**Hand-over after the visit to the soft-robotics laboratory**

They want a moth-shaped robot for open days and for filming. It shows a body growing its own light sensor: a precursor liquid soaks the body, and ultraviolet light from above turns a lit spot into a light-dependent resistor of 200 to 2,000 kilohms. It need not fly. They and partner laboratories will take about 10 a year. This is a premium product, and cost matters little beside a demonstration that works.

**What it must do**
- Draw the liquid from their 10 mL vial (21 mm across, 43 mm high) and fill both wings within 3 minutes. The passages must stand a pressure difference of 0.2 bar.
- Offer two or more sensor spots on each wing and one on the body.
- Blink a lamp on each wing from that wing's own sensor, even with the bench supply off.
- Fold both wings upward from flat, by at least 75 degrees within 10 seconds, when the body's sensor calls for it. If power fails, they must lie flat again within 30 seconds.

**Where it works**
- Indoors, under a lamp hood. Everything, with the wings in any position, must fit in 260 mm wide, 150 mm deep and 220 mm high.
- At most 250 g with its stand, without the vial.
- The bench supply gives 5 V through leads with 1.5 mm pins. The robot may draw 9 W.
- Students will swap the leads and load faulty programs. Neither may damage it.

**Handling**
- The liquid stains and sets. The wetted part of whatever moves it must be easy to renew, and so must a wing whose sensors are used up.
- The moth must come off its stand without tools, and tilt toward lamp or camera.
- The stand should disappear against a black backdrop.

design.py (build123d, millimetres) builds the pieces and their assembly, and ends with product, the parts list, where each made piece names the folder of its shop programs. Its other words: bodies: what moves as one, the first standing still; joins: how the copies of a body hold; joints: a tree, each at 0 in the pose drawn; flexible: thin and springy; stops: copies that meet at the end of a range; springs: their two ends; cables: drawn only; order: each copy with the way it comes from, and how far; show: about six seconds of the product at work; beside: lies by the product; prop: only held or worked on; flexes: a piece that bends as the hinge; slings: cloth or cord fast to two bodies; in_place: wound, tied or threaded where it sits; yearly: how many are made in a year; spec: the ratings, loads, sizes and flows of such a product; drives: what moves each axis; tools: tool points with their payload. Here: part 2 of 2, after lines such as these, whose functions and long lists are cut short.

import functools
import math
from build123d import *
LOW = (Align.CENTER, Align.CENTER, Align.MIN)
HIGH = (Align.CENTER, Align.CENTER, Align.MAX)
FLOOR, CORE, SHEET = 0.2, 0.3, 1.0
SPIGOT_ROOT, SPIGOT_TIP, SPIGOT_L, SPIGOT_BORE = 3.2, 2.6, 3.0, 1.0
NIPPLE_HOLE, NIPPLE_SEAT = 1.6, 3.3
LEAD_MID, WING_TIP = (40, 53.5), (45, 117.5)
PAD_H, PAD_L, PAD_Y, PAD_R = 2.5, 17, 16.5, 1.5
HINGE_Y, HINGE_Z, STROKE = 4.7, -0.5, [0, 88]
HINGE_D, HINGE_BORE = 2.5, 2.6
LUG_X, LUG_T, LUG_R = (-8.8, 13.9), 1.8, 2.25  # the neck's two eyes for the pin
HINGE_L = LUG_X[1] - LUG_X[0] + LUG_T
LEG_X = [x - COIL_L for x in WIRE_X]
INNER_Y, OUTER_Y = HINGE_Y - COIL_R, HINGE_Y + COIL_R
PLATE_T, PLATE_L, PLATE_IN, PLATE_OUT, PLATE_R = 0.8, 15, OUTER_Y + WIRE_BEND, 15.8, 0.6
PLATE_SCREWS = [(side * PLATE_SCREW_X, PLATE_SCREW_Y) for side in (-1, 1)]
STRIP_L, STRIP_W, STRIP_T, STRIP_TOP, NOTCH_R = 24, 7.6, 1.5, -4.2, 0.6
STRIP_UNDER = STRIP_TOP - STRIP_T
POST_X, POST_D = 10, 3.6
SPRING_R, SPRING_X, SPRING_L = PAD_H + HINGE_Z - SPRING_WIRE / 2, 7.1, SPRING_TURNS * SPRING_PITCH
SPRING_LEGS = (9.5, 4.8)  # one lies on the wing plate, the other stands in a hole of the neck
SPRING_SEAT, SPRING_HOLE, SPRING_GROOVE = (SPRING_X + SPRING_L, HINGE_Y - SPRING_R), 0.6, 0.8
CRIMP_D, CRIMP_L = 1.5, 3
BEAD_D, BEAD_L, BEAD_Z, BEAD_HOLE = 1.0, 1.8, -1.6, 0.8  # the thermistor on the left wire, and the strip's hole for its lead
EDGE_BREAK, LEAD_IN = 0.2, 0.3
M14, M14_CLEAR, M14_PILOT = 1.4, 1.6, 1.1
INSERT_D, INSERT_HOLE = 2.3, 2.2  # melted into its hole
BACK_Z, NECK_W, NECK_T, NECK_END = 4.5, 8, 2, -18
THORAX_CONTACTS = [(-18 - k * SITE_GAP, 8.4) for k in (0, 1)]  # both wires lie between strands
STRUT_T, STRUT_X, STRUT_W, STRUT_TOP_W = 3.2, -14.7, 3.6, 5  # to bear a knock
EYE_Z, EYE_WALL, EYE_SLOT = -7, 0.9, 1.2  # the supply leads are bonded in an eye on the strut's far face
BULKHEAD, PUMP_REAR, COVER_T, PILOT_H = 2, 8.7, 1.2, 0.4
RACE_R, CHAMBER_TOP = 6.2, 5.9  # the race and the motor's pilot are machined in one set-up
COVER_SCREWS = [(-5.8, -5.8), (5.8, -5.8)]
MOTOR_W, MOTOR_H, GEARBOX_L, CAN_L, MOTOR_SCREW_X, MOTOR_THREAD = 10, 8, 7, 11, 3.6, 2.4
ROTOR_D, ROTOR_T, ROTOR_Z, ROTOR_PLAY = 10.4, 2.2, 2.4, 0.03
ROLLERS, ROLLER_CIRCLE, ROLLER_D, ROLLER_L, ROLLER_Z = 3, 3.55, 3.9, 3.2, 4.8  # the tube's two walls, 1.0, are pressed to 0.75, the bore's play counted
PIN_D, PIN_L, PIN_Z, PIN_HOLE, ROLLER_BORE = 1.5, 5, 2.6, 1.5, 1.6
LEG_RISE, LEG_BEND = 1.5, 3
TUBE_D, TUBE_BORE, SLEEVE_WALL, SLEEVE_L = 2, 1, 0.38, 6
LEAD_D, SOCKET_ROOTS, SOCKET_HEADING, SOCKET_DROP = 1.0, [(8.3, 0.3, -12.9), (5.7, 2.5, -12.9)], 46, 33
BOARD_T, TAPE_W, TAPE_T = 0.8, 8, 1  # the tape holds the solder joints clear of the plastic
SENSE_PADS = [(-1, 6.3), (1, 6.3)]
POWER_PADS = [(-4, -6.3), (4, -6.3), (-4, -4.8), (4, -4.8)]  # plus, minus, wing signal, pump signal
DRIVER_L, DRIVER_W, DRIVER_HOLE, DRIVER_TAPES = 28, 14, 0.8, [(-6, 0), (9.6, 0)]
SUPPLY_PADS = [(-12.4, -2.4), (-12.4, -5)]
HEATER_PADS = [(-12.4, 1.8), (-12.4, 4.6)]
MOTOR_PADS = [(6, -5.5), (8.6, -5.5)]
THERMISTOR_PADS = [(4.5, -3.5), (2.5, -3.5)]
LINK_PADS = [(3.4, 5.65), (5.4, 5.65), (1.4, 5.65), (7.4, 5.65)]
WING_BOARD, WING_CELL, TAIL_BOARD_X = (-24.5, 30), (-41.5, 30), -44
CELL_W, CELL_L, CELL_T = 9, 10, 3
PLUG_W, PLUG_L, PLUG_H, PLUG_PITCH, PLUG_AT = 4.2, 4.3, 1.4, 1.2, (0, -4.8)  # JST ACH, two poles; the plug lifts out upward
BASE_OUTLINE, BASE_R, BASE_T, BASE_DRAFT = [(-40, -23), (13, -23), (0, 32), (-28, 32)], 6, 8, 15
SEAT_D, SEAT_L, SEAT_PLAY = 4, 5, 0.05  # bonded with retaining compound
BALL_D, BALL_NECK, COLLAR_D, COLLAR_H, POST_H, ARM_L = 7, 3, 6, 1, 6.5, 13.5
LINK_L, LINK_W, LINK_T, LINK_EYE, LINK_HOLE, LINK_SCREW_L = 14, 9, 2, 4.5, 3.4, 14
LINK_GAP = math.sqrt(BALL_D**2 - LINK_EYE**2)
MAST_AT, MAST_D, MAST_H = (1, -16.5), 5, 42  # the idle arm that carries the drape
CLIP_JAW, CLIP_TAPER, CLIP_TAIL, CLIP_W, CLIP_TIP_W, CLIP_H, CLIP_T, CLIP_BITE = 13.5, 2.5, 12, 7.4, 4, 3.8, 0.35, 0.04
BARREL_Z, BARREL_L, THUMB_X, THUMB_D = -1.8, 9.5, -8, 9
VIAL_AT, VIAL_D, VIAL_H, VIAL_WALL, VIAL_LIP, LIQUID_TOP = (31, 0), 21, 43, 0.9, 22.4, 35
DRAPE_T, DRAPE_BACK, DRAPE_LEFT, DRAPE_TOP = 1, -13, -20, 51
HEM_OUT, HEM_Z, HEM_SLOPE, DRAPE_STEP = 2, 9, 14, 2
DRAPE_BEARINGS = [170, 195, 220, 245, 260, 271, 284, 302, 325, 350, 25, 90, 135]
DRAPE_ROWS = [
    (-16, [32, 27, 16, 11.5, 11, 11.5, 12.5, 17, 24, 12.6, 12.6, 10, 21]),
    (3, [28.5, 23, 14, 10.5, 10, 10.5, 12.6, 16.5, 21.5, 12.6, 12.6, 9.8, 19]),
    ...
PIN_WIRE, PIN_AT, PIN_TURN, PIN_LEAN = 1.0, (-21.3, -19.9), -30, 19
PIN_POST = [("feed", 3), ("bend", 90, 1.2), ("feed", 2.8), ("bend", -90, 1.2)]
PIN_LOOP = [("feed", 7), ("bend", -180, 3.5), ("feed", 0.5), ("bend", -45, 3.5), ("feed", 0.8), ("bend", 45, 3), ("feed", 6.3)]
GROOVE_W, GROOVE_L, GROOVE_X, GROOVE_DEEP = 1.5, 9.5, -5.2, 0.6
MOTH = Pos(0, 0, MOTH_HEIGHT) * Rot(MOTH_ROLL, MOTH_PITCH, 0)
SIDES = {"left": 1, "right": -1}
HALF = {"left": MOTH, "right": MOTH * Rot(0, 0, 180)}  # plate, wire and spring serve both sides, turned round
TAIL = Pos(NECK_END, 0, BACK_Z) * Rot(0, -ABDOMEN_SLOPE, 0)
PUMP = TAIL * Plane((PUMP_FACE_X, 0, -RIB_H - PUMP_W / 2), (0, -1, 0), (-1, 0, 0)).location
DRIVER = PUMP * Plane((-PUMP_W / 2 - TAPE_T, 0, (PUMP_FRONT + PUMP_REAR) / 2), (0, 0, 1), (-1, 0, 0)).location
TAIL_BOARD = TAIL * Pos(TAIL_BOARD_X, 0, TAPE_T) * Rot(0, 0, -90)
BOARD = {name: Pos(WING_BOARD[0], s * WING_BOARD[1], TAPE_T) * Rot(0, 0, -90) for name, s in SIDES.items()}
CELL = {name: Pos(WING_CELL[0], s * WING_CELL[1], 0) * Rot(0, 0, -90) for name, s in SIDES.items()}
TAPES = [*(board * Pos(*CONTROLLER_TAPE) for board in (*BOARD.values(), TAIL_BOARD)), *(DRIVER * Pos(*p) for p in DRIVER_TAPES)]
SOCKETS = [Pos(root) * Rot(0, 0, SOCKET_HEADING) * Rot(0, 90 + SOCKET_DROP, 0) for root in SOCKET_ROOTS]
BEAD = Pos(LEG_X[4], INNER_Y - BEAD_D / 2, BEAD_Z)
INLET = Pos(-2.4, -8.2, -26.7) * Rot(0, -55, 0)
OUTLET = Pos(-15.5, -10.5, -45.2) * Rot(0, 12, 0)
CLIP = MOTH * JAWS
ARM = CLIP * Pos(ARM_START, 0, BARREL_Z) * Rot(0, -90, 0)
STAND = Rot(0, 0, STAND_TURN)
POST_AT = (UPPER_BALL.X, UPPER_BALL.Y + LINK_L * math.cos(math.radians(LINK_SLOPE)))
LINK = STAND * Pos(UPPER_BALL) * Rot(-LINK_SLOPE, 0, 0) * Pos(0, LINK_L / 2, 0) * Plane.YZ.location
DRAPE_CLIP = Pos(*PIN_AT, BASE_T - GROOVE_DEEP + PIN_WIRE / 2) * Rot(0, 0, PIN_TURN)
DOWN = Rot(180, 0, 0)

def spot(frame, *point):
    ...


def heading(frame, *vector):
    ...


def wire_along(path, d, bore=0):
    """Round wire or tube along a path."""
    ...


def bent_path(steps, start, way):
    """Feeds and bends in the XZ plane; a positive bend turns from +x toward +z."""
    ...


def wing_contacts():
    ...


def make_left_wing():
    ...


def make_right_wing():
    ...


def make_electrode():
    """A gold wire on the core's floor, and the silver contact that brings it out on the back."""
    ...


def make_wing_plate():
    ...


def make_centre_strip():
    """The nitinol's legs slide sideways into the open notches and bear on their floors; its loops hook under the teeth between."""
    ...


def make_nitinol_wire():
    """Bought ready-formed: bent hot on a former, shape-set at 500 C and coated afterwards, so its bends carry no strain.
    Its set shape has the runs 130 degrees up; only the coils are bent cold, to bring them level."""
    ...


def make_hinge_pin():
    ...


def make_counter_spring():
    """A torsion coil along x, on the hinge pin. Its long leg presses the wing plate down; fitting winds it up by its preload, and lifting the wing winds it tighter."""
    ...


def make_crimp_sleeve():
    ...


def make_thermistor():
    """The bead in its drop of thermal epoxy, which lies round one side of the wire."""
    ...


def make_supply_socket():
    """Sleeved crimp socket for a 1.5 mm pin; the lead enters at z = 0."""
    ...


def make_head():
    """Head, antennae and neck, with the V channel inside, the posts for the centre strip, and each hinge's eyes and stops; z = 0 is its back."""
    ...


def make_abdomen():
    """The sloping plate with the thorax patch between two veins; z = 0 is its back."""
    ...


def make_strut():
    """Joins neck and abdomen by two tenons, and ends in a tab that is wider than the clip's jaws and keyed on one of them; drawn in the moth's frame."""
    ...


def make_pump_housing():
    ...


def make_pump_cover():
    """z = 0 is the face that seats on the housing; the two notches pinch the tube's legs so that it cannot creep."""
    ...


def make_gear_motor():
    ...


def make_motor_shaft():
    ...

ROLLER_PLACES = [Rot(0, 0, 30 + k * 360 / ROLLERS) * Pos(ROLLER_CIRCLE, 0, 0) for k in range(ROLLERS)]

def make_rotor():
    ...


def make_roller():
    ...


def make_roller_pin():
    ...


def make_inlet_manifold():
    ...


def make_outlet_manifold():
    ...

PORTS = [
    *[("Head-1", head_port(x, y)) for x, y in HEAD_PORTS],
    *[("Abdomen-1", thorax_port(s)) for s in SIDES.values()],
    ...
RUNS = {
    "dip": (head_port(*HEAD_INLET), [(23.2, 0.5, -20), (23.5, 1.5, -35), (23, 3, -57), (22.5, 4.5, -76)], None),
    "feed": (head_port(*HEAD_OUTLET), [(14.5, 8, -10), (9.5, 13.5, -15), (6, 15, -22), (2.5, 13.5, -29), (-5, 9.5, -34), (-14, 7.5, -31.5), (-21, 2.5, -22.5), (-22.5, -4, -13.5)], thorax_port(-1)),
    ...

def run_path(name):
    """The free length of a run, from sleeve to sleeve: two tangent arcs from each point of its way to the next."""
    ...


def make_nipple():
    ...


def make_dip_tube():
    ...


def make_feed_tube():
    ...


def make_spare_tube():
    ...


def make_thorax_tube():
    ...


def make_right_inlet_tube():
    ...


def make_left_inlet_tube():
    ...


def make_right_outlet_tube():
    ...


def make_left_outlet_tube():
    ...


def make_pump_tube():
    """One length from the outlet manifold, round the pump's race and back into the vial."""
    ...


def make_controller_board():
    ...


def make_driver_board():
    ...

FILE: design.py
def make_cell():
    with BuildPart() as cell:
        Box(CELL_W, CELL_L, CELL_T, align=LOW)
        fillet(cell.edges().filter_by(Axis.Y), 0.8)
    return cell.part


def make_cell_plug():
    """The cell's keyed plug in its surface-mount socket; drawn in the board's frame."""
    with BuildPart() as plug:
        with Locations((*PLUG_AT, BOARD_T)):
            Box(PLUG_W, PLUG_L, PLUG_H, align=LOW)
        with BuildSketch(Plane.XY.offset(BOARD_T + PLUG_H)):  # the gap round the plug
            with Locations((PLUG_AT[0], PLUG_AT[1] - 0.6)):
                Rectangle(2 * PLUG_PITCH + 0.6, PLUG_L)
                Rectangle(2 * PLUG_PITCH + 0.3, PLUG_L - 0.3, mode=Mode.SUBTRACT)
        extrude(amount=-PLUG_H / 2, mode=Mode.SUBTRACT)
    return plug.part


def make_board_tape():
    with BuildPart() as tape:
        Box(TAPE_W, TAPE_W, TAPE_T, align=HIGH)
    return tape.part


# Stand
def base_plan():
    with BuildSketch() as plan:
        with BuildLine():
            Polyline(*BASE_OUTLINE, close=True)
        make_face()
        fillet(plan.vertices(), BASE_R)
    return plan.sketch


def make_base():
    with BuildPart() as base:
        extrude(base_plan(), BASE_T, (0, 0, 1), taper=BASE_DRAFT)
        with Locations((*POST_AT, BASE_T), (*MAST_AT, BASE_T)):
            CounterSinkHole(SEAT_D / 2, SEAT_D / 2 + LEAD_IN, BASE_T, 90)
        with BuildSketch(Plane.XY.offset(BASE_T)):  # groove for the drape clip
            with Locations(Pos(PIN_AT) * Rot(0, 0, PIN_TURN) * Pos(GROOVE_X, 0)):
                SlotCenterToCenter(GROOVE_L, GROOVE_W)
        extrude(amount=-GROOVE_DEEP, mode=Mode.SUBTRACT)
    return base.part


def ball_stud(shank, centre):
    """A ball at that height on a turned shank, whose outline runs from the axis up to the neck."""
    throat = centre - math.sqrt(BALL_D**2 - BALL_NECK**2) / 2
    with BuildPart() as stud:
        with BuildSketch(Plane.XZ):
            with BuildLine():
                Polyline(*shank, (BALL_NECK / 2, throat))
                ThreePointArc((BALL_NECK / 2, throat), (BALL_D / 2, centre), (0, centre + BALL_D / 2))
                Line((0, centre + BALL_D / 2), shank[0])
            make_face()
        revolve(axis=Axis.Z)
    return stud.part


SEAT_R = (SEAT_D - SEAT_PLAY) / 2
SEAT = [(0, -SEAT_L), (SEAT_R - LEAD_IN, -SEAT_L), (SEAT_R, LEAD_IN - SEAT_L), (SEAT_R, 0)]


def make_ball_post():
    return ball_stud([*SEAT, (COLLAR_D / 2, 0), (COLLAR_D / 2, COLLAR_H), (BALL_NECK / 2, COLLAR_H)], POST_H)


def make_ball_arm():
    return ball_stud([(0, 0), (BALL_NECK / 2 - LEAD_IN, 0), (BALL_NECK / 2, LEAD_IN)], ARM_L)


def make_mast():
    r = MAST_D / 2
    with BuildPart() as mast:
        with BuildSketch(Plane.XZ):
            with BuildLine():
                Polyline((0, MAST_H), *SEAT, (r, 0), (r, MAST_H - r))
                RadiusArc((r, MAST_H - r), (0, MAST_H), -r)
            make_face()
        revolve(axis=Axis.Z)
    return mast.part


def make_link_plate():
    with BuildPart() as link:
        with BuildSketch():
            SlotCenterToCenter(LINK_L, LINK_W)
            Circle(LINK_HOLE / 2, mode=Mode.SUBTRACT)
            with GridLocations(LINK_L, 0, 2, 1):
                Circle(LINK_EYE / 2, mode=Mode.SUBTRACT)
        extrude(amount=LINK_T)
    return link.part


def clip_jaw(up, wide):
    """One half of the clip, a toothed channel that bears on the tab; up is 1 or -1."""
    grip = STRUT_T / 2 - CLIP_BITE
    side = [(CLIP_JAW, grip), (CLIP_JAW, grip + 1.3), (0, CLIP_H), (-CLIP_TAIL, CLIP_H + 0.6 * (up + 1)), (-CLIP_TAIL, CLIP_H - 0.5 + 0.6 * up), (-3, grip)]
    with BuildPart() as jaw:
        for wall, mode in ((0, Mode.ADD), (CLIP_T, Mode.SUBTRACT)):
            with BuildSketch(Plane.XZ) as flank:
                with BuildLine():
                    Polyline(*[(x - 1.5 * wall, up * (z - wall)) for x, z in side], close=True)
                make_face()
            with BuildSketch() as top:
                with BuildLine():
                    Polyline(*[(x, s * (w / 2 - wall)) for s in (-1, 1) for x, w in [(-2 * CLIP_TAIL, wide), (CLIP_TAPER, wide), (CLIP_JAW, CLIP_TIP_W)][::s]], close=True)
                make_face()
            add(extrude(flank.sketch, wide, both=True, mode=Mode.PRIVATE) & extrude(top.sketch, 2 * CLIP_H, both=True, mode=Mode.PRIVATE), mode=mode)
            with Locations(Rot(90, 0, 0)):
                Cylinder(2.1, wide - 2 * wall, mode=mode)  # the hinge's ears
        with Locations(*[Pos(CLIP_JAW - 1 - k * 1.1, 0, up * grip) * Rot(0, 45, 0) for k in range(7)]):
            Box(0.6, 2 * wide, 0.6, mode=Mode.SUBTRACT)
    return jaw.part


def make_crocodile_clip():
    with BuildPart() as clip:
        add(clip_jaw(-1, CLIP_W))
        add(clip_jaw(1, CLIP_W - 2 * CLIP_T - 0.2))
        with Locations(Rot(90, 0, 0)):
            Cylinder(0.75, CLIP_W + 1)
        with Locations(*[Pos(0, k * 0.7, 0) * Rot(90, 0, 0) for k in range(-3, 4)]):  # the spring's coil
            Torus(1.0, 0.32)
        with Locations(*[Pos(0, s * (CLIP_W / 2 + 0.5), 0) * Rot(90, 0, 0) for s in (-1, 1)]):  # rivet heads
            Cylinder(1.5, 1)
        with Locations(Pos(1 - CLIP_TAIL, 0, BARREL_Z) * Rot(0, -90, 0)):  # barrel for a 3 mm rod
            Cylinder(BALL_NECK / 2 + CLIP_T + 0.05, BARREL_L + 1, align=LOW)
            Cylinder(BALL_NECK / 2, BARREL_L + 1, align=LOW, mode=Mode.SUBTRACT)
        with Locations(Pos(THUMB_X, 0, CLIP_H + 0.8) * Rot(0, 5.7, 0)):  # thumb pad
            Cylinder(THUMB_D / 2, 0.5)
            Cylinder(THUMB_D / 2 - 2, 1.2, mode=Mode.SUBTRACT)
    return clip.part


def drape_radius(n, z):
    (low, a), (high, b) = next(pair for pair in zip(DRAPE_ROWS, DRAPE_ROWS[1:]) if z <= pair[1][0])
    return a[n] + (b[n] - a[n]) * (z - low) / (high - low)


def drape_ring(level):
    """Points on the drape's outer face; the rings slant with the hem, and level out toward the crown."""
    slant, ring = math.tan(math.radians(HEM_SLOPE)) * min(1, (DRAPE_TOP - level) / (DRAPE_TOP - HEM_Z)), []
    for n, bearing in enumerate(DRAPE_BEARINGS):
        way = Vector(1, 0).rotate(Axis.Z, bearing)
        r = drape_radius(n, level - slant * drape_radius(n, level) * way.X) + HEM_OUT * (level < HEM_Z) + HEM_OUT * 0.8 * (level == HEM_Z)
        ring.append(Vector(*MAST_AT, level - slant * r * way.X) + way * r)
    return ring


def drape_form(wall=0.0):
    """The solid under the drape's outer face, drawn in by wall."""
    rings, sections = [drape_ring(level) for level in range(-HEM_Z, DRAPE_TOP + 1, DRAPE_STEP)], []
    for k, ring in enumerate(rings):
        flat, points = (ring[4] - ring[0]).cross(ring[9] - ring[0]).normalized(), []
        for n, p in enumerate(ring):
            normal = (ring[(n + 1) % len(ring)] - ring[n - 1]).cross(rings[min(k + 1, len(rings) - 1)][n] - rings[max(k - 1, 0)][n]).normalized()
            across = normal - flat * normal.dot(flat)
            points.append(p - across.normalized() * wall * min(1 / across.length, 1.7))
        sections.append(Wire([Edge.make_spline(points, periodic=True, parameters=list(range(len(points) + 1)))]))
    return Solid.make_loft(sections).split(Plane.XY.offset(DRAPE_TOP - wall + 0.001), Keep.BOTTOM)


def make_drape():
    with BuildPart() as drape:
        add(drape_form())
        add(drape_form(DRAPE_T), mode=Mode.SUBTRACT)
        with Locations((DRAPE_LEFT, DRAPE_BACK, 0)):
            Box(60, 40, 60, align=(Align.MIN, Align.MAX, Align.MIN), mode=Mode.INTERSECT)
    return drape.part


def drape_clip_path():
    """From the tip of the leaning post, along the foot on the x axis and over the loop to the other tip."""
    (_, tip), (_, _, r), (_, rise), _ = PIN_POST
    post = Rot(PIN_LEAN, 0, 0) * bent_path(PIN_POST, (tip + r, 0, rise + 2 * r), (-1, 0, 0))
    return Wire([*post.edges(), *bent_path(PIN_LOOP, (-r, 0, 0), (-1, 0, 0)).edges()])


def make_drape_clip():
    """A wire spring whose two ends pinch the drape's edge."""
    return wire_along(drape_clip_path(), PIN_WIRE)


def make_vial():
    r = VIAL_D / 2
    with BuildPart() as vial:
        Cylinder(r, VIAL_H - 1, align=LOW)
        fillet(vial.edges().group_by(Axis.Z)[0], 1.5)
        with Locations((0, 0, VIAL_H - 1.1)):
            Torus(VIAL_LIP / 2 - 1.1, 1.1)
        with Locations((0, 0, 1.2)):
            Cylinder(r - VIAL_WALL, VIAL_H, align=LOW, mode=Mode.SUBTRACT)
    return vial.part


def make_liquid():
    """The vial's filling, with room for the two tubes"""
    with BuildPart() as liquid:
        with Locations((*VIAL_AT, 1.2)):
            Cylinder(VIAL_D / 2 - VIAL_WALL - 0.02, LIQUID_TOP - 1.2, align=LOW)
        for path in (run_path("dip"), run_path("pump out").trim(0.75, 1)):
            add(MOTH * wire_along(path, TUBE_D + 1.2), mode=Mode.SUBTRACT)
            with Locations(spot(MOTH, *path @ 1)):
                Sphere(TUBE_D - 0.1, mode=Mode.SUBTRACT)
    return liquid.part


# Standard parts
def screw(d, length, head, high):
    with BuildPart() as part:
        Cylinder(head / 2, high, align=LOW)
        fillet(part.edges().group_by(Axis.Z)[-1], high * 0.4)
        with Locations((0, 0, high)):
            Box(2 * head, d / 4, high, mode=Mode.SUBTRACT)
        Cylinder(d / 2, length, align=HIGH)
        chamfer(part.edges().group_by(Axis.Z)[0], d / 8)
    return part.part


def make_plate_screw():
    return screw(M14, 3, 2, 0.8)


def make_motor_screw():
    return screw(M14, 3, 2, 0.8)


def make_tapping_screw():
    return screw(M14, 5, 2.7, 1.16)


def make_link_screw():
    return screw(3, LINK_SCREW_L, 5.6, 2.4)


def make_insert():
    with BuildPart() as insert:
        Cylinder(INSERT_D / 2, PAD_H, align=HIGH)
        Cylinder(M14 / 2, PAD_H, align=HIGH, mode=Mode.SUBTRACT)
    return insert.part


def make_wing_nut():
    with BuildPart() as nut:
        for side in (-1, 1):
            with BuildSketch(Plane.XZ):
                with Locations((side * 5.6, 5.6)):
                    Circle(2.4)
                with Locations((side * 2.1, 1.75)):
                    Circle(1.26)
                make_hull()
            extrude(amount=0.8, both=True)
        Cone(3.5, 2.75, 3.5, align=LOW)
        Cylinder(1.5, 20, mode=Mode.SUBTRACT)
    return nut.part


if __name__ == "__main__":
    plate, wire, spring, crimp, insert = make_wing_plate(), make_nitinol_wire(), make_counter_spring(), make_crimp_sleeve(), make_insert()
    plate_screw, motor_screw, tapping_screw = make_plate_screw(), make_motor_screw(), make_tapping_screw()
    electrode, controller, cell, tape, socket = make_electrode(), make_controller_board(), make_cell(), make_board_tape(), make_supply_socket()
    roller, pin, link, nipple, plug, hinge_pin = make_roller(), make_roller_pin(), make_link_plate(), make_nipple(), make_cell_plug(), make_hinge_pin()
    assembly = Compound(children=[
        STAND * make_base(),  # Base-1
        STAND * Pos(*POST_AT, BASE_T) * make_ball_post(),  # Ball post-1
        STAND * Pos(*MAST_AT, BASE_T) * make_mast(),  # Mast-1
        *[LINK * turn * Pos(0, 0, LINK_GAP / 2) * link for turn in (Rot(0, 0, 0), DOWN)],  # Link plate
        LINK * DOWN * Pos(0, 0, LINK_GAP / 2 + LINK_T) * make_link_screw(),  # Link screw-1
        LINK * Pos(0, 0, LINK_GAP / 2 + LINK_T) * make_wing_nut(),  # Wing nut-1
        ARM * make_ball_arm(),  # Ball arm-1
        CLIP * make_crocodile_clip(),  # Crocodile clip-1
        STAND * make_drape(),  # Drape-1
        STAND * DRAPE_CLIP * make_drape_clip(),  # Drape clip-1
        Pos(*VIAL_AT, 0) * make_vial(),  # Vial-1
        Pos(0, 0, 0) * make_liquid(),  # Precursor-1
        MOTH * make_strut(),  # Strut-1
        MOTH * Pos(0, 0, BACK_Z) * make_head(),  # Head-1
        MOTH * TAIL * make_abdomen(),  # Abdomen-1
        MOTH * Pos(0, 0, STRIP_TOP) * make_centre_strip(),  # Centre strip-1
        *[MOTH * Pos(x, 0, STRIP_UNDER) * DOWN * tapping_screw for x in (-POST_X, POST_X)],  # Tapping screw
        MOTH * make_left_wing(),  # Left wing-1
        MOTH * make_right_wing(),  # Right wing-1
        *[half * Pos(0, 0, -PAD_H) * plate for half in HALF.values()],  # Wing plate
        *[half * Pos(*p, 0) * insert for half in HALF.values() for p in PLATE_SCREWS],  # Insert
        *[half * Pos(*p, -PAD_H - PLATE_T) * DOWN * plate_screw for half in HALF.values() for p in PLATE_SCREWS],  # Plate screw
        *[half * wire for half in HALF.values()],  # Nitinol wire
        *[half * Pos(LUG_X[0] - LUG_T / 2, HINGE_Y, HINGE_Z) * Rot(0, 90, 0) * hinge_pin for half in HALF.values()],  # Hinge pin
        *[half * Pos(SPRING_X, HINGE_Y, HINGE_Z) * spring for half in HALF.values()],  # Counter-spring
        *[half * Pos(x, INNER_Y, STRIP_UNDER) * crimp for half in HALF.values() for x in (LEG_X[0], LEG_X[-1])],  # Crimp sleeve
        MOTH * BEAD * make_thermistor(),  # Thermistor-1
        *[MOTH * place * socket for place in SOCKETS],  # Supply socket
        *[MOTH * Pos(x, s * y, 0) * Rot(0, 0, turn + 90 - 90 * s) * electrode for s in SIDES.values() for x, y, turn in wing_contacts()],  # Electrode
        *[MOTH * TAIL * Pos(*p, 0) * Rot(0, 0, 180) * electrode for p in THORAX_CONTACTS],  # Electrode
        *[MOTH * place * controller for place in (*BOARD.values(), TAIL_BOARD)],  # Controller board
        *[MOTH * place * cell for place in CELL.values()],  # Cell
        *[MOTH * place * plug for place in BOARD.values()],  # Cell plug
        *[MOTH * place * tape for place in TAPES],  # Board tape
        MOTH * DRIVER * make_driver_board(),  # Driver board-1
        MOTH * PUMP * make_pump_housing(),  # Pump housing-1
        MOTH * PUMP * Pos(0, 0, PUMP_REAR) * make_pump_cover(),  # Pump cover-1
        *[MOTH * PUMP * Pos(*p, PUMP_REAR + COVER_T) * tapping_screw for p in COVER_SCREWS],  # Tapping screw
        MOTH * PUMP * make_gear_motor(),  # Gear motor-1
        MOTH * PUMP * make_motor_shaft(),  # Motor shaft-1
        *[MOTH * PUMP * Pos(x, 0, BULKHEAD - 0.8) * motor_screw for x in (-MOTOR_SCREW_X, MOTOR_SCREW_X)],  # Motor screw
        MOTH * PUMP * Pos(0, 0, ROTOR_Z) * make_rotor(),  # Rotor-1
        *[MOTH * PUMP * place * Pos(0, 0, PIN_Z) * pin for place in ROLLER_PLACES],  # Roller pin
        *[MOTH * PUMP * place * Pos(0, 0, ROLLER_Z) * roller for place in ROLLER_PLACES],  # Roller
        MOTH * INLET * make_inlet_manifold(),  # Inlet manifold-1
        MOTH * OUTLET * make_outlet_manifold(),  # Outlet manifold-1
        *[MOTH * port * Pos(0, 0, SPIGOT_L - NIPPLE_SEAT) * nipple for _, port in PORTS],  # Nipple
        MOTH * make_dip_tube(),  # Dip tube-1
        MOTH * make_feed_tube(),  # Feed tube-1
        MOTH * make_spare_tube(),  # Spare tube-1
        MOTH * make_thorax_tube(),  # Thorax tube-1
        MOTH * make_left_inlet_tube(),  # Left inlet tube-1
        MOTH * make_right_inlet_tube(),  # Right inlet tube-1
        MOTH * make_left_outlet_tube(),  # Left outlet tube-1
        MOTH * make_right_outlet_tube(),  # Right outlet tube-1
        MOTH * make_pump_tube(),  # Pump tube-1
    ])


def at(frame, *point):
    """A point of a frame on the moth, in the product's coordinates."""
    return list(spot(MOTH * frame, *point))


def toward(frame, *vector):
    return [round(v, 5) for v in heading(MOTH * frame, *vector)]


def copies(name, first, last):
    return [f"{name}-{n}" for n in range(first, last + 1)]


def lead_wire(d, finish, body, start, way, end):
    """A lead between two terminals, each a frame whose z points out of it, by way of points in the moth's frame; a point may have its direction after it."""
    between = [[body, at(Pos(), *p[:3]), *([toward(Pos(), *p[3:])] if p[3:] else [])] for p in map(tuple, way)]
    return {"d": d, "finish": finish, "through": [[body, at(start, 0, 0, 0), toward(start, 0, 0, 1)], *between, [body, at(end, 0, 0, 0), toward(end, 0, 0, -1)]]}


def pad(board, place):
    return board * Pos(*place, BOARD_T)


def crimp_end(x, side):
    return Pos(side * x, side * INNER_Y, STRIP_UNDER - CRIMP_L) * DOWN


def through_eye(k):
    """The straight way of a supply lead through the strut's eye."""
    return [(STRUT_X + side * STRUT_W / 2, (STRUT_T + EYE_SLOT) / 2, EYE_Z + (0.5 - k) * EYE_SLOT, -1, 0, 0) for side in (1, -1)]


def cell_lead(name, pole):
    """From the cell's rear end round its inner side to the plug, with slack to lift the plug out; pole 1 is the plus."""
    s, x, y, z = SIDES[name], WING_CELL[0] - CELL_L / 2, WING_CELL[1] - CELL_W / 2 + 0.5, CELL_T - 1
    r = 2 - 0.3 * pole * s
    way = [(x - r, s * y, z, 0, -s, 0), (x, s * (y - r), z, 1, 0, 0), (x + CELL_L - 2 + r, s * (y - r), z, 1, 0, 0)]
    return lead_wire(0.4, "red plastic" if pole > 0 else DARK, f"{name} wing", Pos(x, s * (y + r), z) * Rot(0, -90, 0), way,
                     BOARD[name] * Pos(-pole * PLUG_PITCH / 2, PLUG_AT[1] - PLUG_L / 2, BOARD_T + PLUG_H / 2) * Rot(90, 0, 0))


def made(folder, material, finish, **more):
    return {"folder": folder, "material": material, "finish": finish, **more}


def silicone(finish, *runs, more_length=0, grade="", **more):
    """A tube as long as its runs and the ends that are pushed on."""
    length = sum(run_path(name).length + (SLEEVE_L - SPIGOT_L) * (2 if RUNS[name][2] else 1) for name in runs) + more_length
    return {"bought": f"silicone tube 1 x 2, {round(length)} long{grade}", "material": "silicone", "finish": finish, **more}


def nipples(owner):
    return [f"Nipple-{n + 1}" for n, (piece, _) in enumerate(PORTS) if piece == owner]


def nipples_of(run):
    """The nipples that a run is pushed on, but for those that turn with a wing."""
    ends = [end.position for end in RUNS[run][::2] if end]
    return [f"Nipple-{n + 1}" for n, (piece, port) in enumerate(PORTS) if piece not in WING.values() and port.position in ends]


def manifold_group(name, frame):
    *upright, end = nipples(name)
    return {"group": name, "steps": [{"put": [name]}, {"put": upright, "from": toward(frame, 0, 0, 1), "travel": 5}, {"put": [end], "from": toward(frame, 1, 0, 0), "travel": 5}]}


def thread(male, d, pitch, length, x=0):
    return {"male": male, "d": d, "pitch": pitch, "from": [x, 0, 0], "to": [x, 0, -length]}


FROSTED, FILLED, EMPTY, DARK, COPPER = "#bfc0e6 plastic", "#5662bd plastic", "#b4b3d9 plastic", "black plastic", "#8a4a22 plastic"
MATT_BLACK = "#121214 paint"  # on what the drape leaves in view of the stand
MOTOR = "micro metal gear motor 10 x 8, 5 V 0.1 A, 150 rpm, 8 N mm"
ACTUATOR = ("nitinol shape-memory actuator, wire 0.45 x 290 in eight coils, shape-set at 500 C and then parylene-insulated, with crimp terminals, "
            "As 35 C, Af 45 C, resets under 90 MPa, 2.5 V 1.6 A")
SMALL_SCREW = "spectacle screw M1.4 x 3, head 2, slotted, stainless, with thread lock"
UP, BELOW, BACKWARD = toward(Pos(), 0, 0, 1), toward(Pos(), 0, 0, -1), toward(PUMP, 0, 0, 1)
WING = {name: f"{name.title()} wing-1" for name in SIDES}
NUMBER = {name: n + 1 for n, name in enumerate(SIDES)}
ELECTRODES = {"left": copies("Electrode", 1, 6), "right": copies("Electrode", 7, 12), "thorax": copies("Electrode", 13, 14)}
INSERTS = {name: copies("Insert", 2 * n - 1, 2 * n) for name, n in NUMBER.items()}
PLATE_FIXINGS = {name: copies("Plate screw", 2 * n - 1, 2 * n) for name, n in NUMBER.items()}
CRIMPS = {name: copies("Crimp sleeve", 2 * n - 1, 2 * n) for name, n in NUMBER.items()}
SENSOR = {"left": ["Thermistor-1"], "right": []}  # the wires are alike and in series, so one tells the heat of both
TAPED = [("Controller board-1", WING["left"]), ("Controller board-2", WING["right"]), ("Controller board-3", "Abdomen-1"), *[("Driver board-1", "Pump housing-1")] * len(DRIVER_TAPES)]
HOSES = {"Dip tube-1": "dip", "Feed tube-1": "feed", "Spare tube-1": "spare", "Thorax tube-1": "thorax", "Left inlet tube-1": "left in", "Right inlet tube-1": "right in",
         "Left outlet tube-1": "left out", "Right outlet tube-1": "right out", "Pump tube-1": "pump in"}

product = {
    "name": "Moth robot that grows its own light sensor",
    "yearly": 10,
    "pieces": {
        "Left wing": made("left_wing", "PETG", FROSTED),
        "Right wing": made("right_wing", "PETG", FROSTED),
        "Head": made("head", "PETG", FROSTED),
        "Abdomen": made("abdomen", "PETG", FROSTED),
        "Strut": made("strut", "PETG", FROSTED),
        "Inlet manifold": made("inlet_manifold", "PETG", "#9aa4dc plastic"),
        "Outlet manifold": made("outlet_manifold", "PETG", FROSTED),
        "Wing plate": made("wing_plate", "phenolic laminate", "#a89684 plastic"),
        "Centre strip": made("centre_strip", "phenolic laminate", "#a89684 plastic"),
        "Counter-spring": made("counter_spring", "stainless spring steel 301", "stainless steel", flexible=True),
        "Pump housing": made("pump_housing", "PA12", "#a3a2b8 plastic"),
        "Pump cover": made("pump_cover", "PA12", "#a3a2b8 plastic"),
        "Rotor": made("rotor", "aluminium 6061-T6", "aluminium"),
        "Roller": made("roller", "acetal (POM)", "white plastic"),
        "Controller board": made("controller_board", "FR4", "black plastic"),
        "Driver board": made("driver_board", "FR4", "black plastic"),
        "Base": made("base", "cast iron", MATT_BLACK),
        "Ball post": made("ball_post", "free-cutting steel 11SMnPb30", "nickel"),
        "Ball arm": made("ball_arm", "free-cutting steel 11SMnPb30", "nickel"),
        "Mast": made("mast", "free-cutting steel 11SMnPb30", "nickel"),
        "Link plate": made("link_plate", "stainless spring steel 301", "stainless steel"),
        "Drape": made("drape", "felt", "#12132a felt"),
        "Drape clip": made("drape_clip", "stainless steel 304", MATT_BLACK, flexible=True),
        "Nitinol wire": {"bought": ACTUATOR, "material": "nitinol", "finish": "blackened steel", "grams": 0.3, "flexible": True},
        "Crimp sleeve": {"bought": ACTUATOR, "material": "copper", "finish": "nickel", "grams": 0.04},
        "Hinge pin": {"bought": f"glass-fibre rod {HINGE_D}, ground, cut {HINGE_L:.1f} long", "material": "glass-fibre epoxy", "finish": "white plastic", "grams": 0.24},
        "Thermistor": {"bought": "NTC thermistor 10k, B 3435, glass bead 0.6, with insulated leads, in thermal epoxy", "material": "glass", "finish": DARK, "grams": 0.003},
        "Supply socket": {"bought": "crimp socket for a 1.5 mm pin, 5 A, in an insulating sleeve, on a flexible lead", "material": "copper", "finish": "#c9987e plastic", "grams": 0.6},
        "Electrode": {"bought": "gold bonding wire 0.03 with a dot of silver epoxy", "material": "gold", "finish": "silver", "grams": 0.005},
        "Cell": {"bought": "lithium polymer cell 300910, 3.7 V 15 mAh, with protection board and thermistor, leads with keyed plug", "finish": "aluminium", "grams": 0.5},
        "Cell plug": {"bought": "JST ACH two-pole plug in its surface-mount socket BM02B-ACHSS, pitch 1.2, 2 A", "finish": "white plastic", "grams": 0.04},
        "Board tape": {"bought": f"double-sided foam tape {TAPE_W} x {TAPE_W} x {TAPE_T}", "material": "foam", "finish": "white plastic", "grams": 0.01},
        "Gear motor": {"bought": MOTOR, "material": "steel", "finish": "zinc steel", "grams": 4.5, "threads": [thread(False, M14, 0.3, MOTOR_THREAD, x) for x in (-MOTOR_SCREW_X, MOTOR_SCREW_X)]},
        "Motor shaft": {"bought": MOTOR, "material": "steel", "finish": "steel", "grams": 0.4},
        "Roller pin": {"bought": "dowel pin 1.5 x 5, knurled at one end, stainless", "material": "stainless steel 303", "finish": "stainless steel", "grams": 0.07},
        "Plate screw": {"bought": SMALL_SCREW, "material": "stainless steel 304", "finish": "blackened steel", "grams": 0.046, "threads": [thread(True, M14, 0.3, 3)]},
        "Motor screw": {"bought": SMALL_SCREW, "material": "stainless steel 304", "finish": "stainless steel", "grams": 0.046, "threads": [thread(True, M14, 0.3, 3)]},
        "Tapping screw": {"bought": "TAPPING 1.4x5"},
        "Insert": {"bought": "brass heat-set insert M1.4 x 2.5", "material": "brass", "finish": "brass", "grams": 0.05, "threads": [thread(False, M14, 0.3, PAD_H)]},
        "Link screw": {"bought": "ISO7045 M3x14"},
        "Wing nut": {"bought": "wing nut M3, German form, span 16, steel", "material": "mild steel", "finish": "zinc steel", "grams": 1.3, "threads": [thread(False, 3, 0.5, -3.5)]},
        "Crocodile clip": {"bought": "crocodile clip 35 mm with thumb pad and barrel, nickel-plated, then painted matt black", "material": "mild steel, nickel-plated", "finish": MATT_BLACK, "grams": 2.2, "flexible": True},
        "Vial": {"bought": "rolled-rim glass vial 21 x 43, 10 mL", "material": "glass", "finish": "clear", "grams": 7},
        "Precursor": {"bought": "precursor liquid with blue tracer, 9 mL", "finish": "#17125e plastic", "grams": 9, "prop": True},
        "Nipple": {"bought": "barbed hose nipple for 1 mm tube, 1.4 x 6, stainless", "material": "stainless steel 316", "finish": "stainless steel", "grams": 0.045},
        "Dip tube": silicone(FILLED, "dip"),
        "Feed tube": silicone(FILLED, "feed"),
        "Spare tube": silicone(EMPTY, "spare"),
        "Thorax tube": silicone(FILLED, "thorax"),
        "Left inlet tube": silicone(FILLED, "left in"),
        "Right inlet tube": silicone(FILLED, "right in"),
        "Left outlet tube": silicone(EMPTY, "left out"),
        "Right outlet tube": silicone(EMPTY, "right out"),
        "Pump tube": silicone(EMPTY, "pump in", "pump out", more_length=math.pi * (RACE_R - TUBE_D / 2 + LEG_BEND) + 2 * (LEG_RISE - SLEEVE_L + SPIGOT_L),
                              grade=", pump grade, wall within 0.03", tube=TUBE_D),
    },
    # The stand's two ball joints are set by hand and clamped by the wing nut, and count as frame
    "bodies": {
        "frame": ["Base-1"],
        **{f"{name} wing": [WING[name], f"Wing plate-{n}", f"Nitinol wire-{n}", f"Controller board-{n}", f"Board tape-{n}", f"Cell-{n}", f"Cell plug-{n}",
                            *INSERTS[name], *PLATE_FIXINGS[name], *ELECTRODES[name], *nipples(WING[name]), *SENSOR[name]] for name, n in NUMBER.items()},
        "rotor": ["Motor shaft-1", "Rotor-1", *copies("Roller pin", 1, ROLLERS)],
        **{f"roller {n + 1}": [f"Roller-{n + 1}"] for n in range(ROLLERS)},
    },

    "joins": [
        ["Ball post-1", "Base-1", "glue"], ["Mast-1", "Base-1", "glue"], ["Drape clip-1", "Base-1", "glue"],
        ["Crocodile clip-1", "Ball arm-1", "crimp"], ["Crocodile clip-1", "Strut-1", "clamp"], ["Drape clip-1", "Drape-1", "clamp"],
        ["Precursor-1", "Vial-1", "rests"],  # a liquid that is poured in
        ["Head-1", "Strut-1", "glue"], ["Abdomen-1", "Strut-1", "glue"], ["Head-1", "Abdomen-1", "glue"], ["Pump housing-1", "Abdomen-1", "glue"],
        *[[f"Board tape-{n + 1}", piece, "glue"] for n, pair in enumerate(TAPED) for piece in pair],
        *[[f"Cell-{n}", WING[name], "glue"] for name, n in NUMBER.items()],  # the cell stays on its wing, and is charged through its plug
        *[[f"Cell plug-{n}", f"Controller board-{n}", "solder"] for n in NUMBER.values()],
        # The gold wires are laid into the print; only their silver contacts are cast in afterwards
        *[[electrode, WING.get(name, "Abdomen-1"), "glue"] for name in ELECTRODES for electrode in ELECTRODES[name]],
        *[[insert, WING[name], "press"] for name in SIDES for insert in INSERTS[name]],  # knurled and melted in, so the plastic keeps no strain
        *[[f"Hinge pin-{n}", "Head-1", "glue"] for n in NUMBER.values()],
        # The nitinol pushes on the plate's underside and the notches' floors; the epoxy only keeps it in place
        *[[f"Nitinol wire-{n}", anchor, "glue"] for n in NUMBER.values() for anchor in (f"Wing plate-{n}", "Centre strip-1")],
        *[[terminal, "Centre strip-1", "glue"] for name in SIDES for terminal in CRIMPS[name]],  # each comes crimped on its wire
        ["Thermistor-1", "Nitinol wire-1", "glue"],
        ["Rotor-1", "Motor shaft-1", "glue"],  # the flat drives it and retaining compound keeps it, as the small gearbox bears no pressing
        *[[pin, "Rotor-1", "press"] for pin in copies("Roller pin", 1, ROLLERS)],
        *[[f"Nipple-{n + 1}", piece, "glue"] for n, (piece, _) in enumerate(PORTS)],
        *[[hose, nipple, "press"] for hose, run in HOSES.items() for nipple in nipples_of(run)],  # the slings' other ends sit on the wings' nipples in the same way
    ],
    "joints": [
        *[{"name": f"{name} wing", "type": "hinge", "on": "frame", "moves": f"{name} wing", "at": at(Pos(), 0, s * HINGE_Y, HINGE_Z), "axis": toward(Pos(), s, 0, 0), "range": STROKE,
           "flexes": f"Nitinol wire-{NUMBER[name]}"} for name, s in SIDES.items()],
        {"name": "pump", "type": "hinge", "on": "frame", "moves": "rotor", "at": at(PUMP, 0, 0, 0), "axis": BACKWARD},
        *[{"name": f"roller {n + 1}", "type": "hinge", "on": "rotor", "moves": f"roller {n + 1}", "at": at(PUMP * place, 0, 0, ROLLER_Z), "axis": BACKWARD} for n, place in enumerate(ROLLER_PLACES)],
    ],
    "stops": [stop for name, n in NUMBER.items() for stop in ({"joint": f"{name} wing", "at": STROKE[0], "between": [f"Wing plate-{n}", "Head-1"]},
                                                              {"joint": f"{name} wing", "at": STROKE[1], "between": [WING[name], "Head-1"]})],
    # Eight coils of 0.45 wire have a plastic modulus of 0.12 mm3, and the stroke works them through 2 % strain
    # At 70 C, 25 K over Af, they give 165 MPa or 0.02 N m, and 0.03 from rest; filled wing and spring ask 0.016 at most
    # Cold they yield at 0.011 at most; spring and weight press with 0.012 or more all the way down, so the wing comes to lie on its heels
    "drives": [
        *[{"joint": f"{name} wing", "by": [f"Crimp sleeve-{2 * n}", f"Nitinol wire-{n}"], "rated": 0.02, "peak": 0.03, "speed": 15} for name, n in NUMBER.items()],
        {"joint": "pump", "by": ["Gear motor-1", "Motor shaft-1"], "rated": 0.008, "peak": 0.025, "speed": 900},  # 20 microlitres a turn: 3 mL a minute
    ],
    # The liquid in a wing is spread over it, and is counted at the tip
    "tools": [{"on": WING[name], "at": at(Pos(), WING_TIP[0], s * WING_TIP[1], 0), "payload_kg": 0.0023} for name, s in SIDES.items()],
    "springs": [{"copy": f"Counter-spring-{NUMBER[name]}", "from": ["frame", at(Pos(), s * SPRING_SEAT[0], s * SPRING_SEAT[1], HINGE_Z + SPRING_LEGS[1])],
                 "to": [f"{name} wing", at(Pos(), s * SPRING_X, s * (HINGE_Y + SPRING_LEGS[0]), HINGE_Z - SPRING_R)]} for name, s in SIDES.items()],
    "slings": [[f"{name.title()} {way} tube-1", "frame", f"{name} wing"] for name in SIDES for way in ("inlet", "outlet")],
    # 5 V, 2.5 A from a bench supply through the two sockets and their leads, the driver board's 2 A fuse, and MOSFETs Q4 and Q5, which block a reversed supply
    # and which the stop switch opens, so that it takes the power off all that follows:
    #   both nitinol wires in series, 3 ohms, 1.6 A, on MOSFET Q1; in series with it Q3, which the thermistor's comparator opens, whatever the controller does,
    #   at 57 C on the wire's leg, when the coils are 20 K or more hotter;
    #   the pump's motor, 0.1 A, on MOSFET Q2 with a flyback diode;
    #   the tail controller, 10 mA, which reads the thorax electrodes and drives Q1 and Q2; if it hangs, its watchdog frees the gates to their pull-downs
    # 3.7 V, 5 mA from a plug-in cell on each wing: that wing's controller, which reads one pair of electrodes and blinks its two lamps;
    #   its leads go to the pair where the receptor is grown, here the one at the root, and the other two pairs are spare sites
    # Leads are soldered before their board is taped on, and are bonded to the contacts with silver epoxy, cold
    "cables": [
        *[lead_wire(LEAD_D, EMPTY, "frame", SOCKETS[k] * DOWN, [*before, *through_eye(k), *after], pad(DRIVER, SUPPLY_PADS[k])) for k, (before, after) in enumerate([
            ([(2.5, -1, -10), (-4.5, 0.5, -8)], [(-20.5, 4.5, -5), (-22.5, 12.5, -6), (-25, 12.5, -10.5)]),
            ([(0.5, 1, -10.5), (-7, 1.5, -9)], [(-20.5, 5, -7), (-21, 11.5, -8.5), (-24.5, 12.5, -12.5)])])],
        lead_wire(0.6, DARK, "frame", crimp_end(LEG_X[0], 1), [(-8, 3.5, -11), (-16.5, 8, -6.5), (-24.5, 12.5, -4.5)], pad(DRIVER, HEATER_PADS[1])),
        lead_wire(0.6, DARK, "frame", crimp_end(LEG_X[-1], -1), [(-6.5, 0, -11.5), (-8, 5, -10.5), (-12.5, 6.5, -9), (-17, 9.5, -7.5), (-23.5, 13, -5)], pad(DRIVER, HEATER_PADS[0])),
        lead_wire(0.6, DARK, "frame", crimp_end(LEG_X[0], -1), [(8, -2.5, -10.7), (10.5, 0.5, -11.3), (8, 3, -11.5)], crimp_end(LEG_X[-1], 1)),
        *[lead_wire(0.15, COPPER, "frame", BEAD * Pos(x, 0, -BEAD_L / 2) * DOWN,
                    [(x, INNER_Y / 3, STRIP_TOP + 0.9, 0, -1, 0), (x, 0, STRIP_TOP, 0, 0, -1), (x, 0, STRIP_UNDER, 0, 0, -1),
                     *[(a, b, c + 2 * x) for a, b, c in ((-3, 0.5, -7), (-8, 1.2, -7.2), (-11, 3.2, -6.6), (-16.5, 6.5, -3.7), (-27.5, 11.5, -6), (-38.5, 12, -14.5))]], pad(DRIVER, place))
          for x, place in zip((0.15, -0.15), THERMISTOR_PADS)],
        *[lead_wire(0.3, DARK, "frame", pad(DRIVER, place), [(-43.5 - 2.5 * k, 11, -21.5 - k), (-44 - 2 * k, 6, -24.4), (-44 - k, 1.5, -25), (-41 - k, -2 + k, -26.5 - k), (-38 - k, -1 + 2 * k, -22.5), (-26, -1.5 + 3 * k, -18 - k),
                                                             (-23.2, 2.6 - 5.2 * k, -13.4)], PUMP * Pos(6 * k - 3, 0, -GEARBOX_L - CAN_L - 1.2) * DOWN) for k, place in enumerate(MOTOR_PADS)],
        *[lead_wire(0.3, COPPER, "frame", pad(DRIVER, a), [spot(TAIL, *p) for p in ((-26 - a[0], 11.5, -3), (-33 - a[0], 9.5, 1.2), (-46, 8 - a[0] / 2, 3.8), (TAIL_BOARD_X + b[1] + 0.2, 1 - b[0], 3.5))], pad(TAIL_BOARD, b))
          for a, b in zip(LINK_PADS, POWER_PADS)],
        *[lead_wire(0.3, COPPER, "frame", TAIL * Pos(*a, 0.3), [spot(TAIL, *p) for p in ((a[0] - 2, a[1] - 1.5, 2), (-35.5, 0.5 + 2.5 * k, 3.4))], pad(TAIL_BOARD, b))
          for k, (a, b) in enumerate(zip(THORAX_CONTACTS, SENSE_PADS[::-1]))],
        *[lead_wire(0.3, COPPER, f"{name} wing", Pos(x, s * y, 0.3), [((x + WING_BOARD[0] + b[1]) / 2, s * y - 2 * b[0], 3.6)], pad(BOARD[name], b))
          for name, s in SIDES.items() for (x, y, _), b in zip(wing_contacts(), SENSE_PADS)],
        *[cell_lead(name, pole) for name in SIDES for pole in (1, -1)],
    ],
    # Electrodes go in while the print pauses, and their contacts after it; they share one step here
    "order": [
        {"put": ["Base-1"]},
        {"put": ["Ball post-1", "Mast-1"], "from": [0, 0, 1], "travel": 10},
        {"put": ["Drape clip-1"], "from": [0, 0, 1], "travel": 10},
        {"group": "arm", "steps": [{"put": ["Ball arm-1"]}, {"put": ["Crocodile clip-1"], "from": list(heading(CLIP, 1, 0, 0)), "travel": 12}]},
        {"put": ["Link plate-1"], "from": list(heading(LINK, 0, 0, 1)), "travel": 6},
        {"put": ["@arm"], "from": list(heading(LINK, 0, 0, -1)), "travel": 15},
        {"put": ["Link plate-2"], "from": list(heading(LINK, 0, 0, -1)), "travel": 15},
        {"put": ["Link screw-1"], "from": list(heading(LINK, 0, 0, -1)), "travel": 20},
        {"put": ["Wing nut-1"], "from": list(heading(LINK, 0, 0, 1)), "travel": 10},
        {"put": ["Vial-1"], "from": [0, 0, 1], "travel": 10},
        {"put": ["Precursor-1"], "from": [0, 0, 1], "travel": VIAL_H},
        *[{"group": f"{name} controller", "steps": [
            {"put": [f"Controller board-{n}"]},
            {"put": [f"Cell plug-{n}"], "from": UP, "travel": 4},
            {"put": [f"Board tape-{n}"], "from": BELOW, "travel": 4},
        ]} for name, n in NUMBER.items()],
        *[{"group": f"{name} wing", "steps": [
            {"put": [WING[name]]},
            {"put": ELECTRODES[name], "in_place": "poured"},
            {"put": INSERTS[name], "from": BELOW, "travel": 8},
            {"put": nipples(WING[name]), "from": BELOW, "travel": 5},
            {"put": [f"@{name} controller"], "from": UP, "travel": 8},
            {"put": [f"Cell-{n}"], "from": UP, "travel": 8},
        ]} for name, n in NUMBER.items()],
        *[{"group": f"{name} actuator", "steps": [
            {"put": [f"Wing plate-{n}"]},
            {"put": [f"Nitinol wire-{n}", *CRIMPS[name]], "from": BELOW, "travel": 10},
            *[{"put": [bead], "from": toward(Pos(), 0, -1, 0), "travel": 4} for bead in SENSOR[name]],
        ]} for name, n in NUMBER.items()],
        {"group": "rotor", "steps": [{"put": ["Rotor-1"]}, {"put": copies("Roller pin", 1, ROLLERS), "from": BACKWARD, "travel": 6}]},
        {"group": "pump", "steps": [
            {"put": ["Pump housing-1"]},
            {"put": ["Gear motor-1", "Motor shaft-1"], "from": toward(PUMP, 0, 0, -1), "travel": 30},
            {"put": copies("Motor screw", 1, 2), "from": BACKWARD, "travel": 12},
            {"put": ["@rotor"], "from": BACKWARD, "travel": 10},
            {"put": copies("Roller", 1, ROLLERS), "from": BACKWARD, "travel": 8},
            {"put": ["Pump tube-1"], "in_place": "threaded"},
            {"put": ["Pump cover-1"], "path": [[0.5 * v for v in BACKWARD], toward(PUMP, 0, -8, 0)]},
            {"put": copies("Tapping screw", 3, 4), "from": BACKWARD, "travel": 7},
            {"put": copies("Board tape", 4, 5), "from": toward(DRIVER, 0, 0, 1), "travel": 6},
            {"put": ["Driver board-1"], "from": toward(DRIVER, 0, 0, 1), "travel": 6},
        ]},
        {"group": "abdomen", "steps": [
            {"put": ["Abdomen-1"]},
            {"put": ELECTRODES["thorax"], "in_place": "poured"},
            {"put": nipples("Abdomen-1"), "from": toward(TAIL, 0, 0, -1), "travel": 5},
            {"put": ["Board tape-3"], "from": toward(TAIL, 0, 0, 1), "travel": 6},
            {"put": ["Controller board-3"], "from": toward(TAIL, 0, 0, 1), "travel": 6},
        ]},
        {"group": "moth", "steps": [
            {"put": ["Head-1"]},
            {"put": nipples("Head-1"), "from": BELOW, "travel": 5},
            {"put": copies("Counter-spring", 1, 2), "from": BELOW, "travel": 12},
            {"put": ["Centre strip-1"], "from": BELOW, "travel": 8},
            {"put": copies("Tapping screw", 1, 2), "from": BELOW, "travel": 7},
            *[{"put": [f"@{name} actuator"], "from": toward(Pos(), 0, s, 0), "travel": 20} for name, s in SIDES.items()],
            *[{"put": [f"Hinge pin-{NUMBER[name]}"], "from": toward(Pos(), -1, 0, 0), "travel": 2 * HINGE_L} for name in SIDES],
            *[{"put": [f"@{name} wing"], "from": UP, "travel": 20} for name in SIDES],
            {"put": [*PLATE_FIXINGS["left"], *PLATE_FIXINGS["right"]], "from": BELOW, "travel": 8},
            {"put": ["Strut-1"], "from": BELOW, "travel": 10},
            {"put": ["@abdomen"], "from": toward(TAIL, 0, 0, 1), "travel": 20},
            {"put": ["@pump"], "from": toward(TAIL, 0, 0, -1), "travel": 20},
            {"put": copies("Supply socket", 1, 2), "from": toward(SOCKETS[0], 0, 0, 1), "travel": 6},
        ]},
        {"put": ["@moth"], "from": list(heading(CLIP, 1, 0, 0)), "travel": 20},
        *[{"put": [hose], "in_place": "threaded"} for hose in ("Dip tube-1", "Feed tube-1", "Spare tube-1")],
        manifold_group("Inlet manifold-1", INLET),
        manifold_group("Outlet manifold-1", OUTLET),
        {"put": ["@Inlet manifold-1"], "from": toward(INLET, -1, 0, 0), "travel": 4},
        {"put": ["@Outlet manifold-1"], "from": toward(OUTLET, 0, 0, -1), "travel": 6},
        *[{"put": [hose], "in_place": "threaded"} for hose in ("Thorax tube-1", "Left inlet tube-1", "Right inlet tube-1", "Left outlet tube-1", "Right outlet tube-1")],
        {"put": ["Drape-1"], "path": [[0, 0, 4], list(heading(STAND, 0, -30, 0))]},
    ],
    "show": [
        {"move": {"pump": 900, **{f"roller {n + 1}": -2520 for n in range(ROLLERS)}}, "seconds": 1, "steady": True},
        {"light": True, "seconds": 0.5},
        {"move": {f"{name} wing": STROKE[1] for name in SIDES}, "seconds": 6},
        {"move": {f"{name} wing": STROKE[0] for name in SIDES}, "seconds": 2},
    ],
    "beside": ["Vial-1", "Precursor-1"],  # the vial stands free on the bench, and two tubes hang into it
    "spec": {
        "grams": 183,
        "size": [None, 235, None],
        "volts": 5,
        "watts": 9,
        # The pump draws from the far end, so the body is under suction, about 0.05 bar and 0.2 at most
        "flows": [{"of": "precursor liquid", "bar": 0.2, "in": at(Pos(), *run_path("dip") @ 0.97), "out": at(Pos(), *run_path("pump out") @ 0.98), "bore": CORE}],
        "hot": {"Nitinol wire-1": 70, "Nitinol wire-2": 70},
    },
}
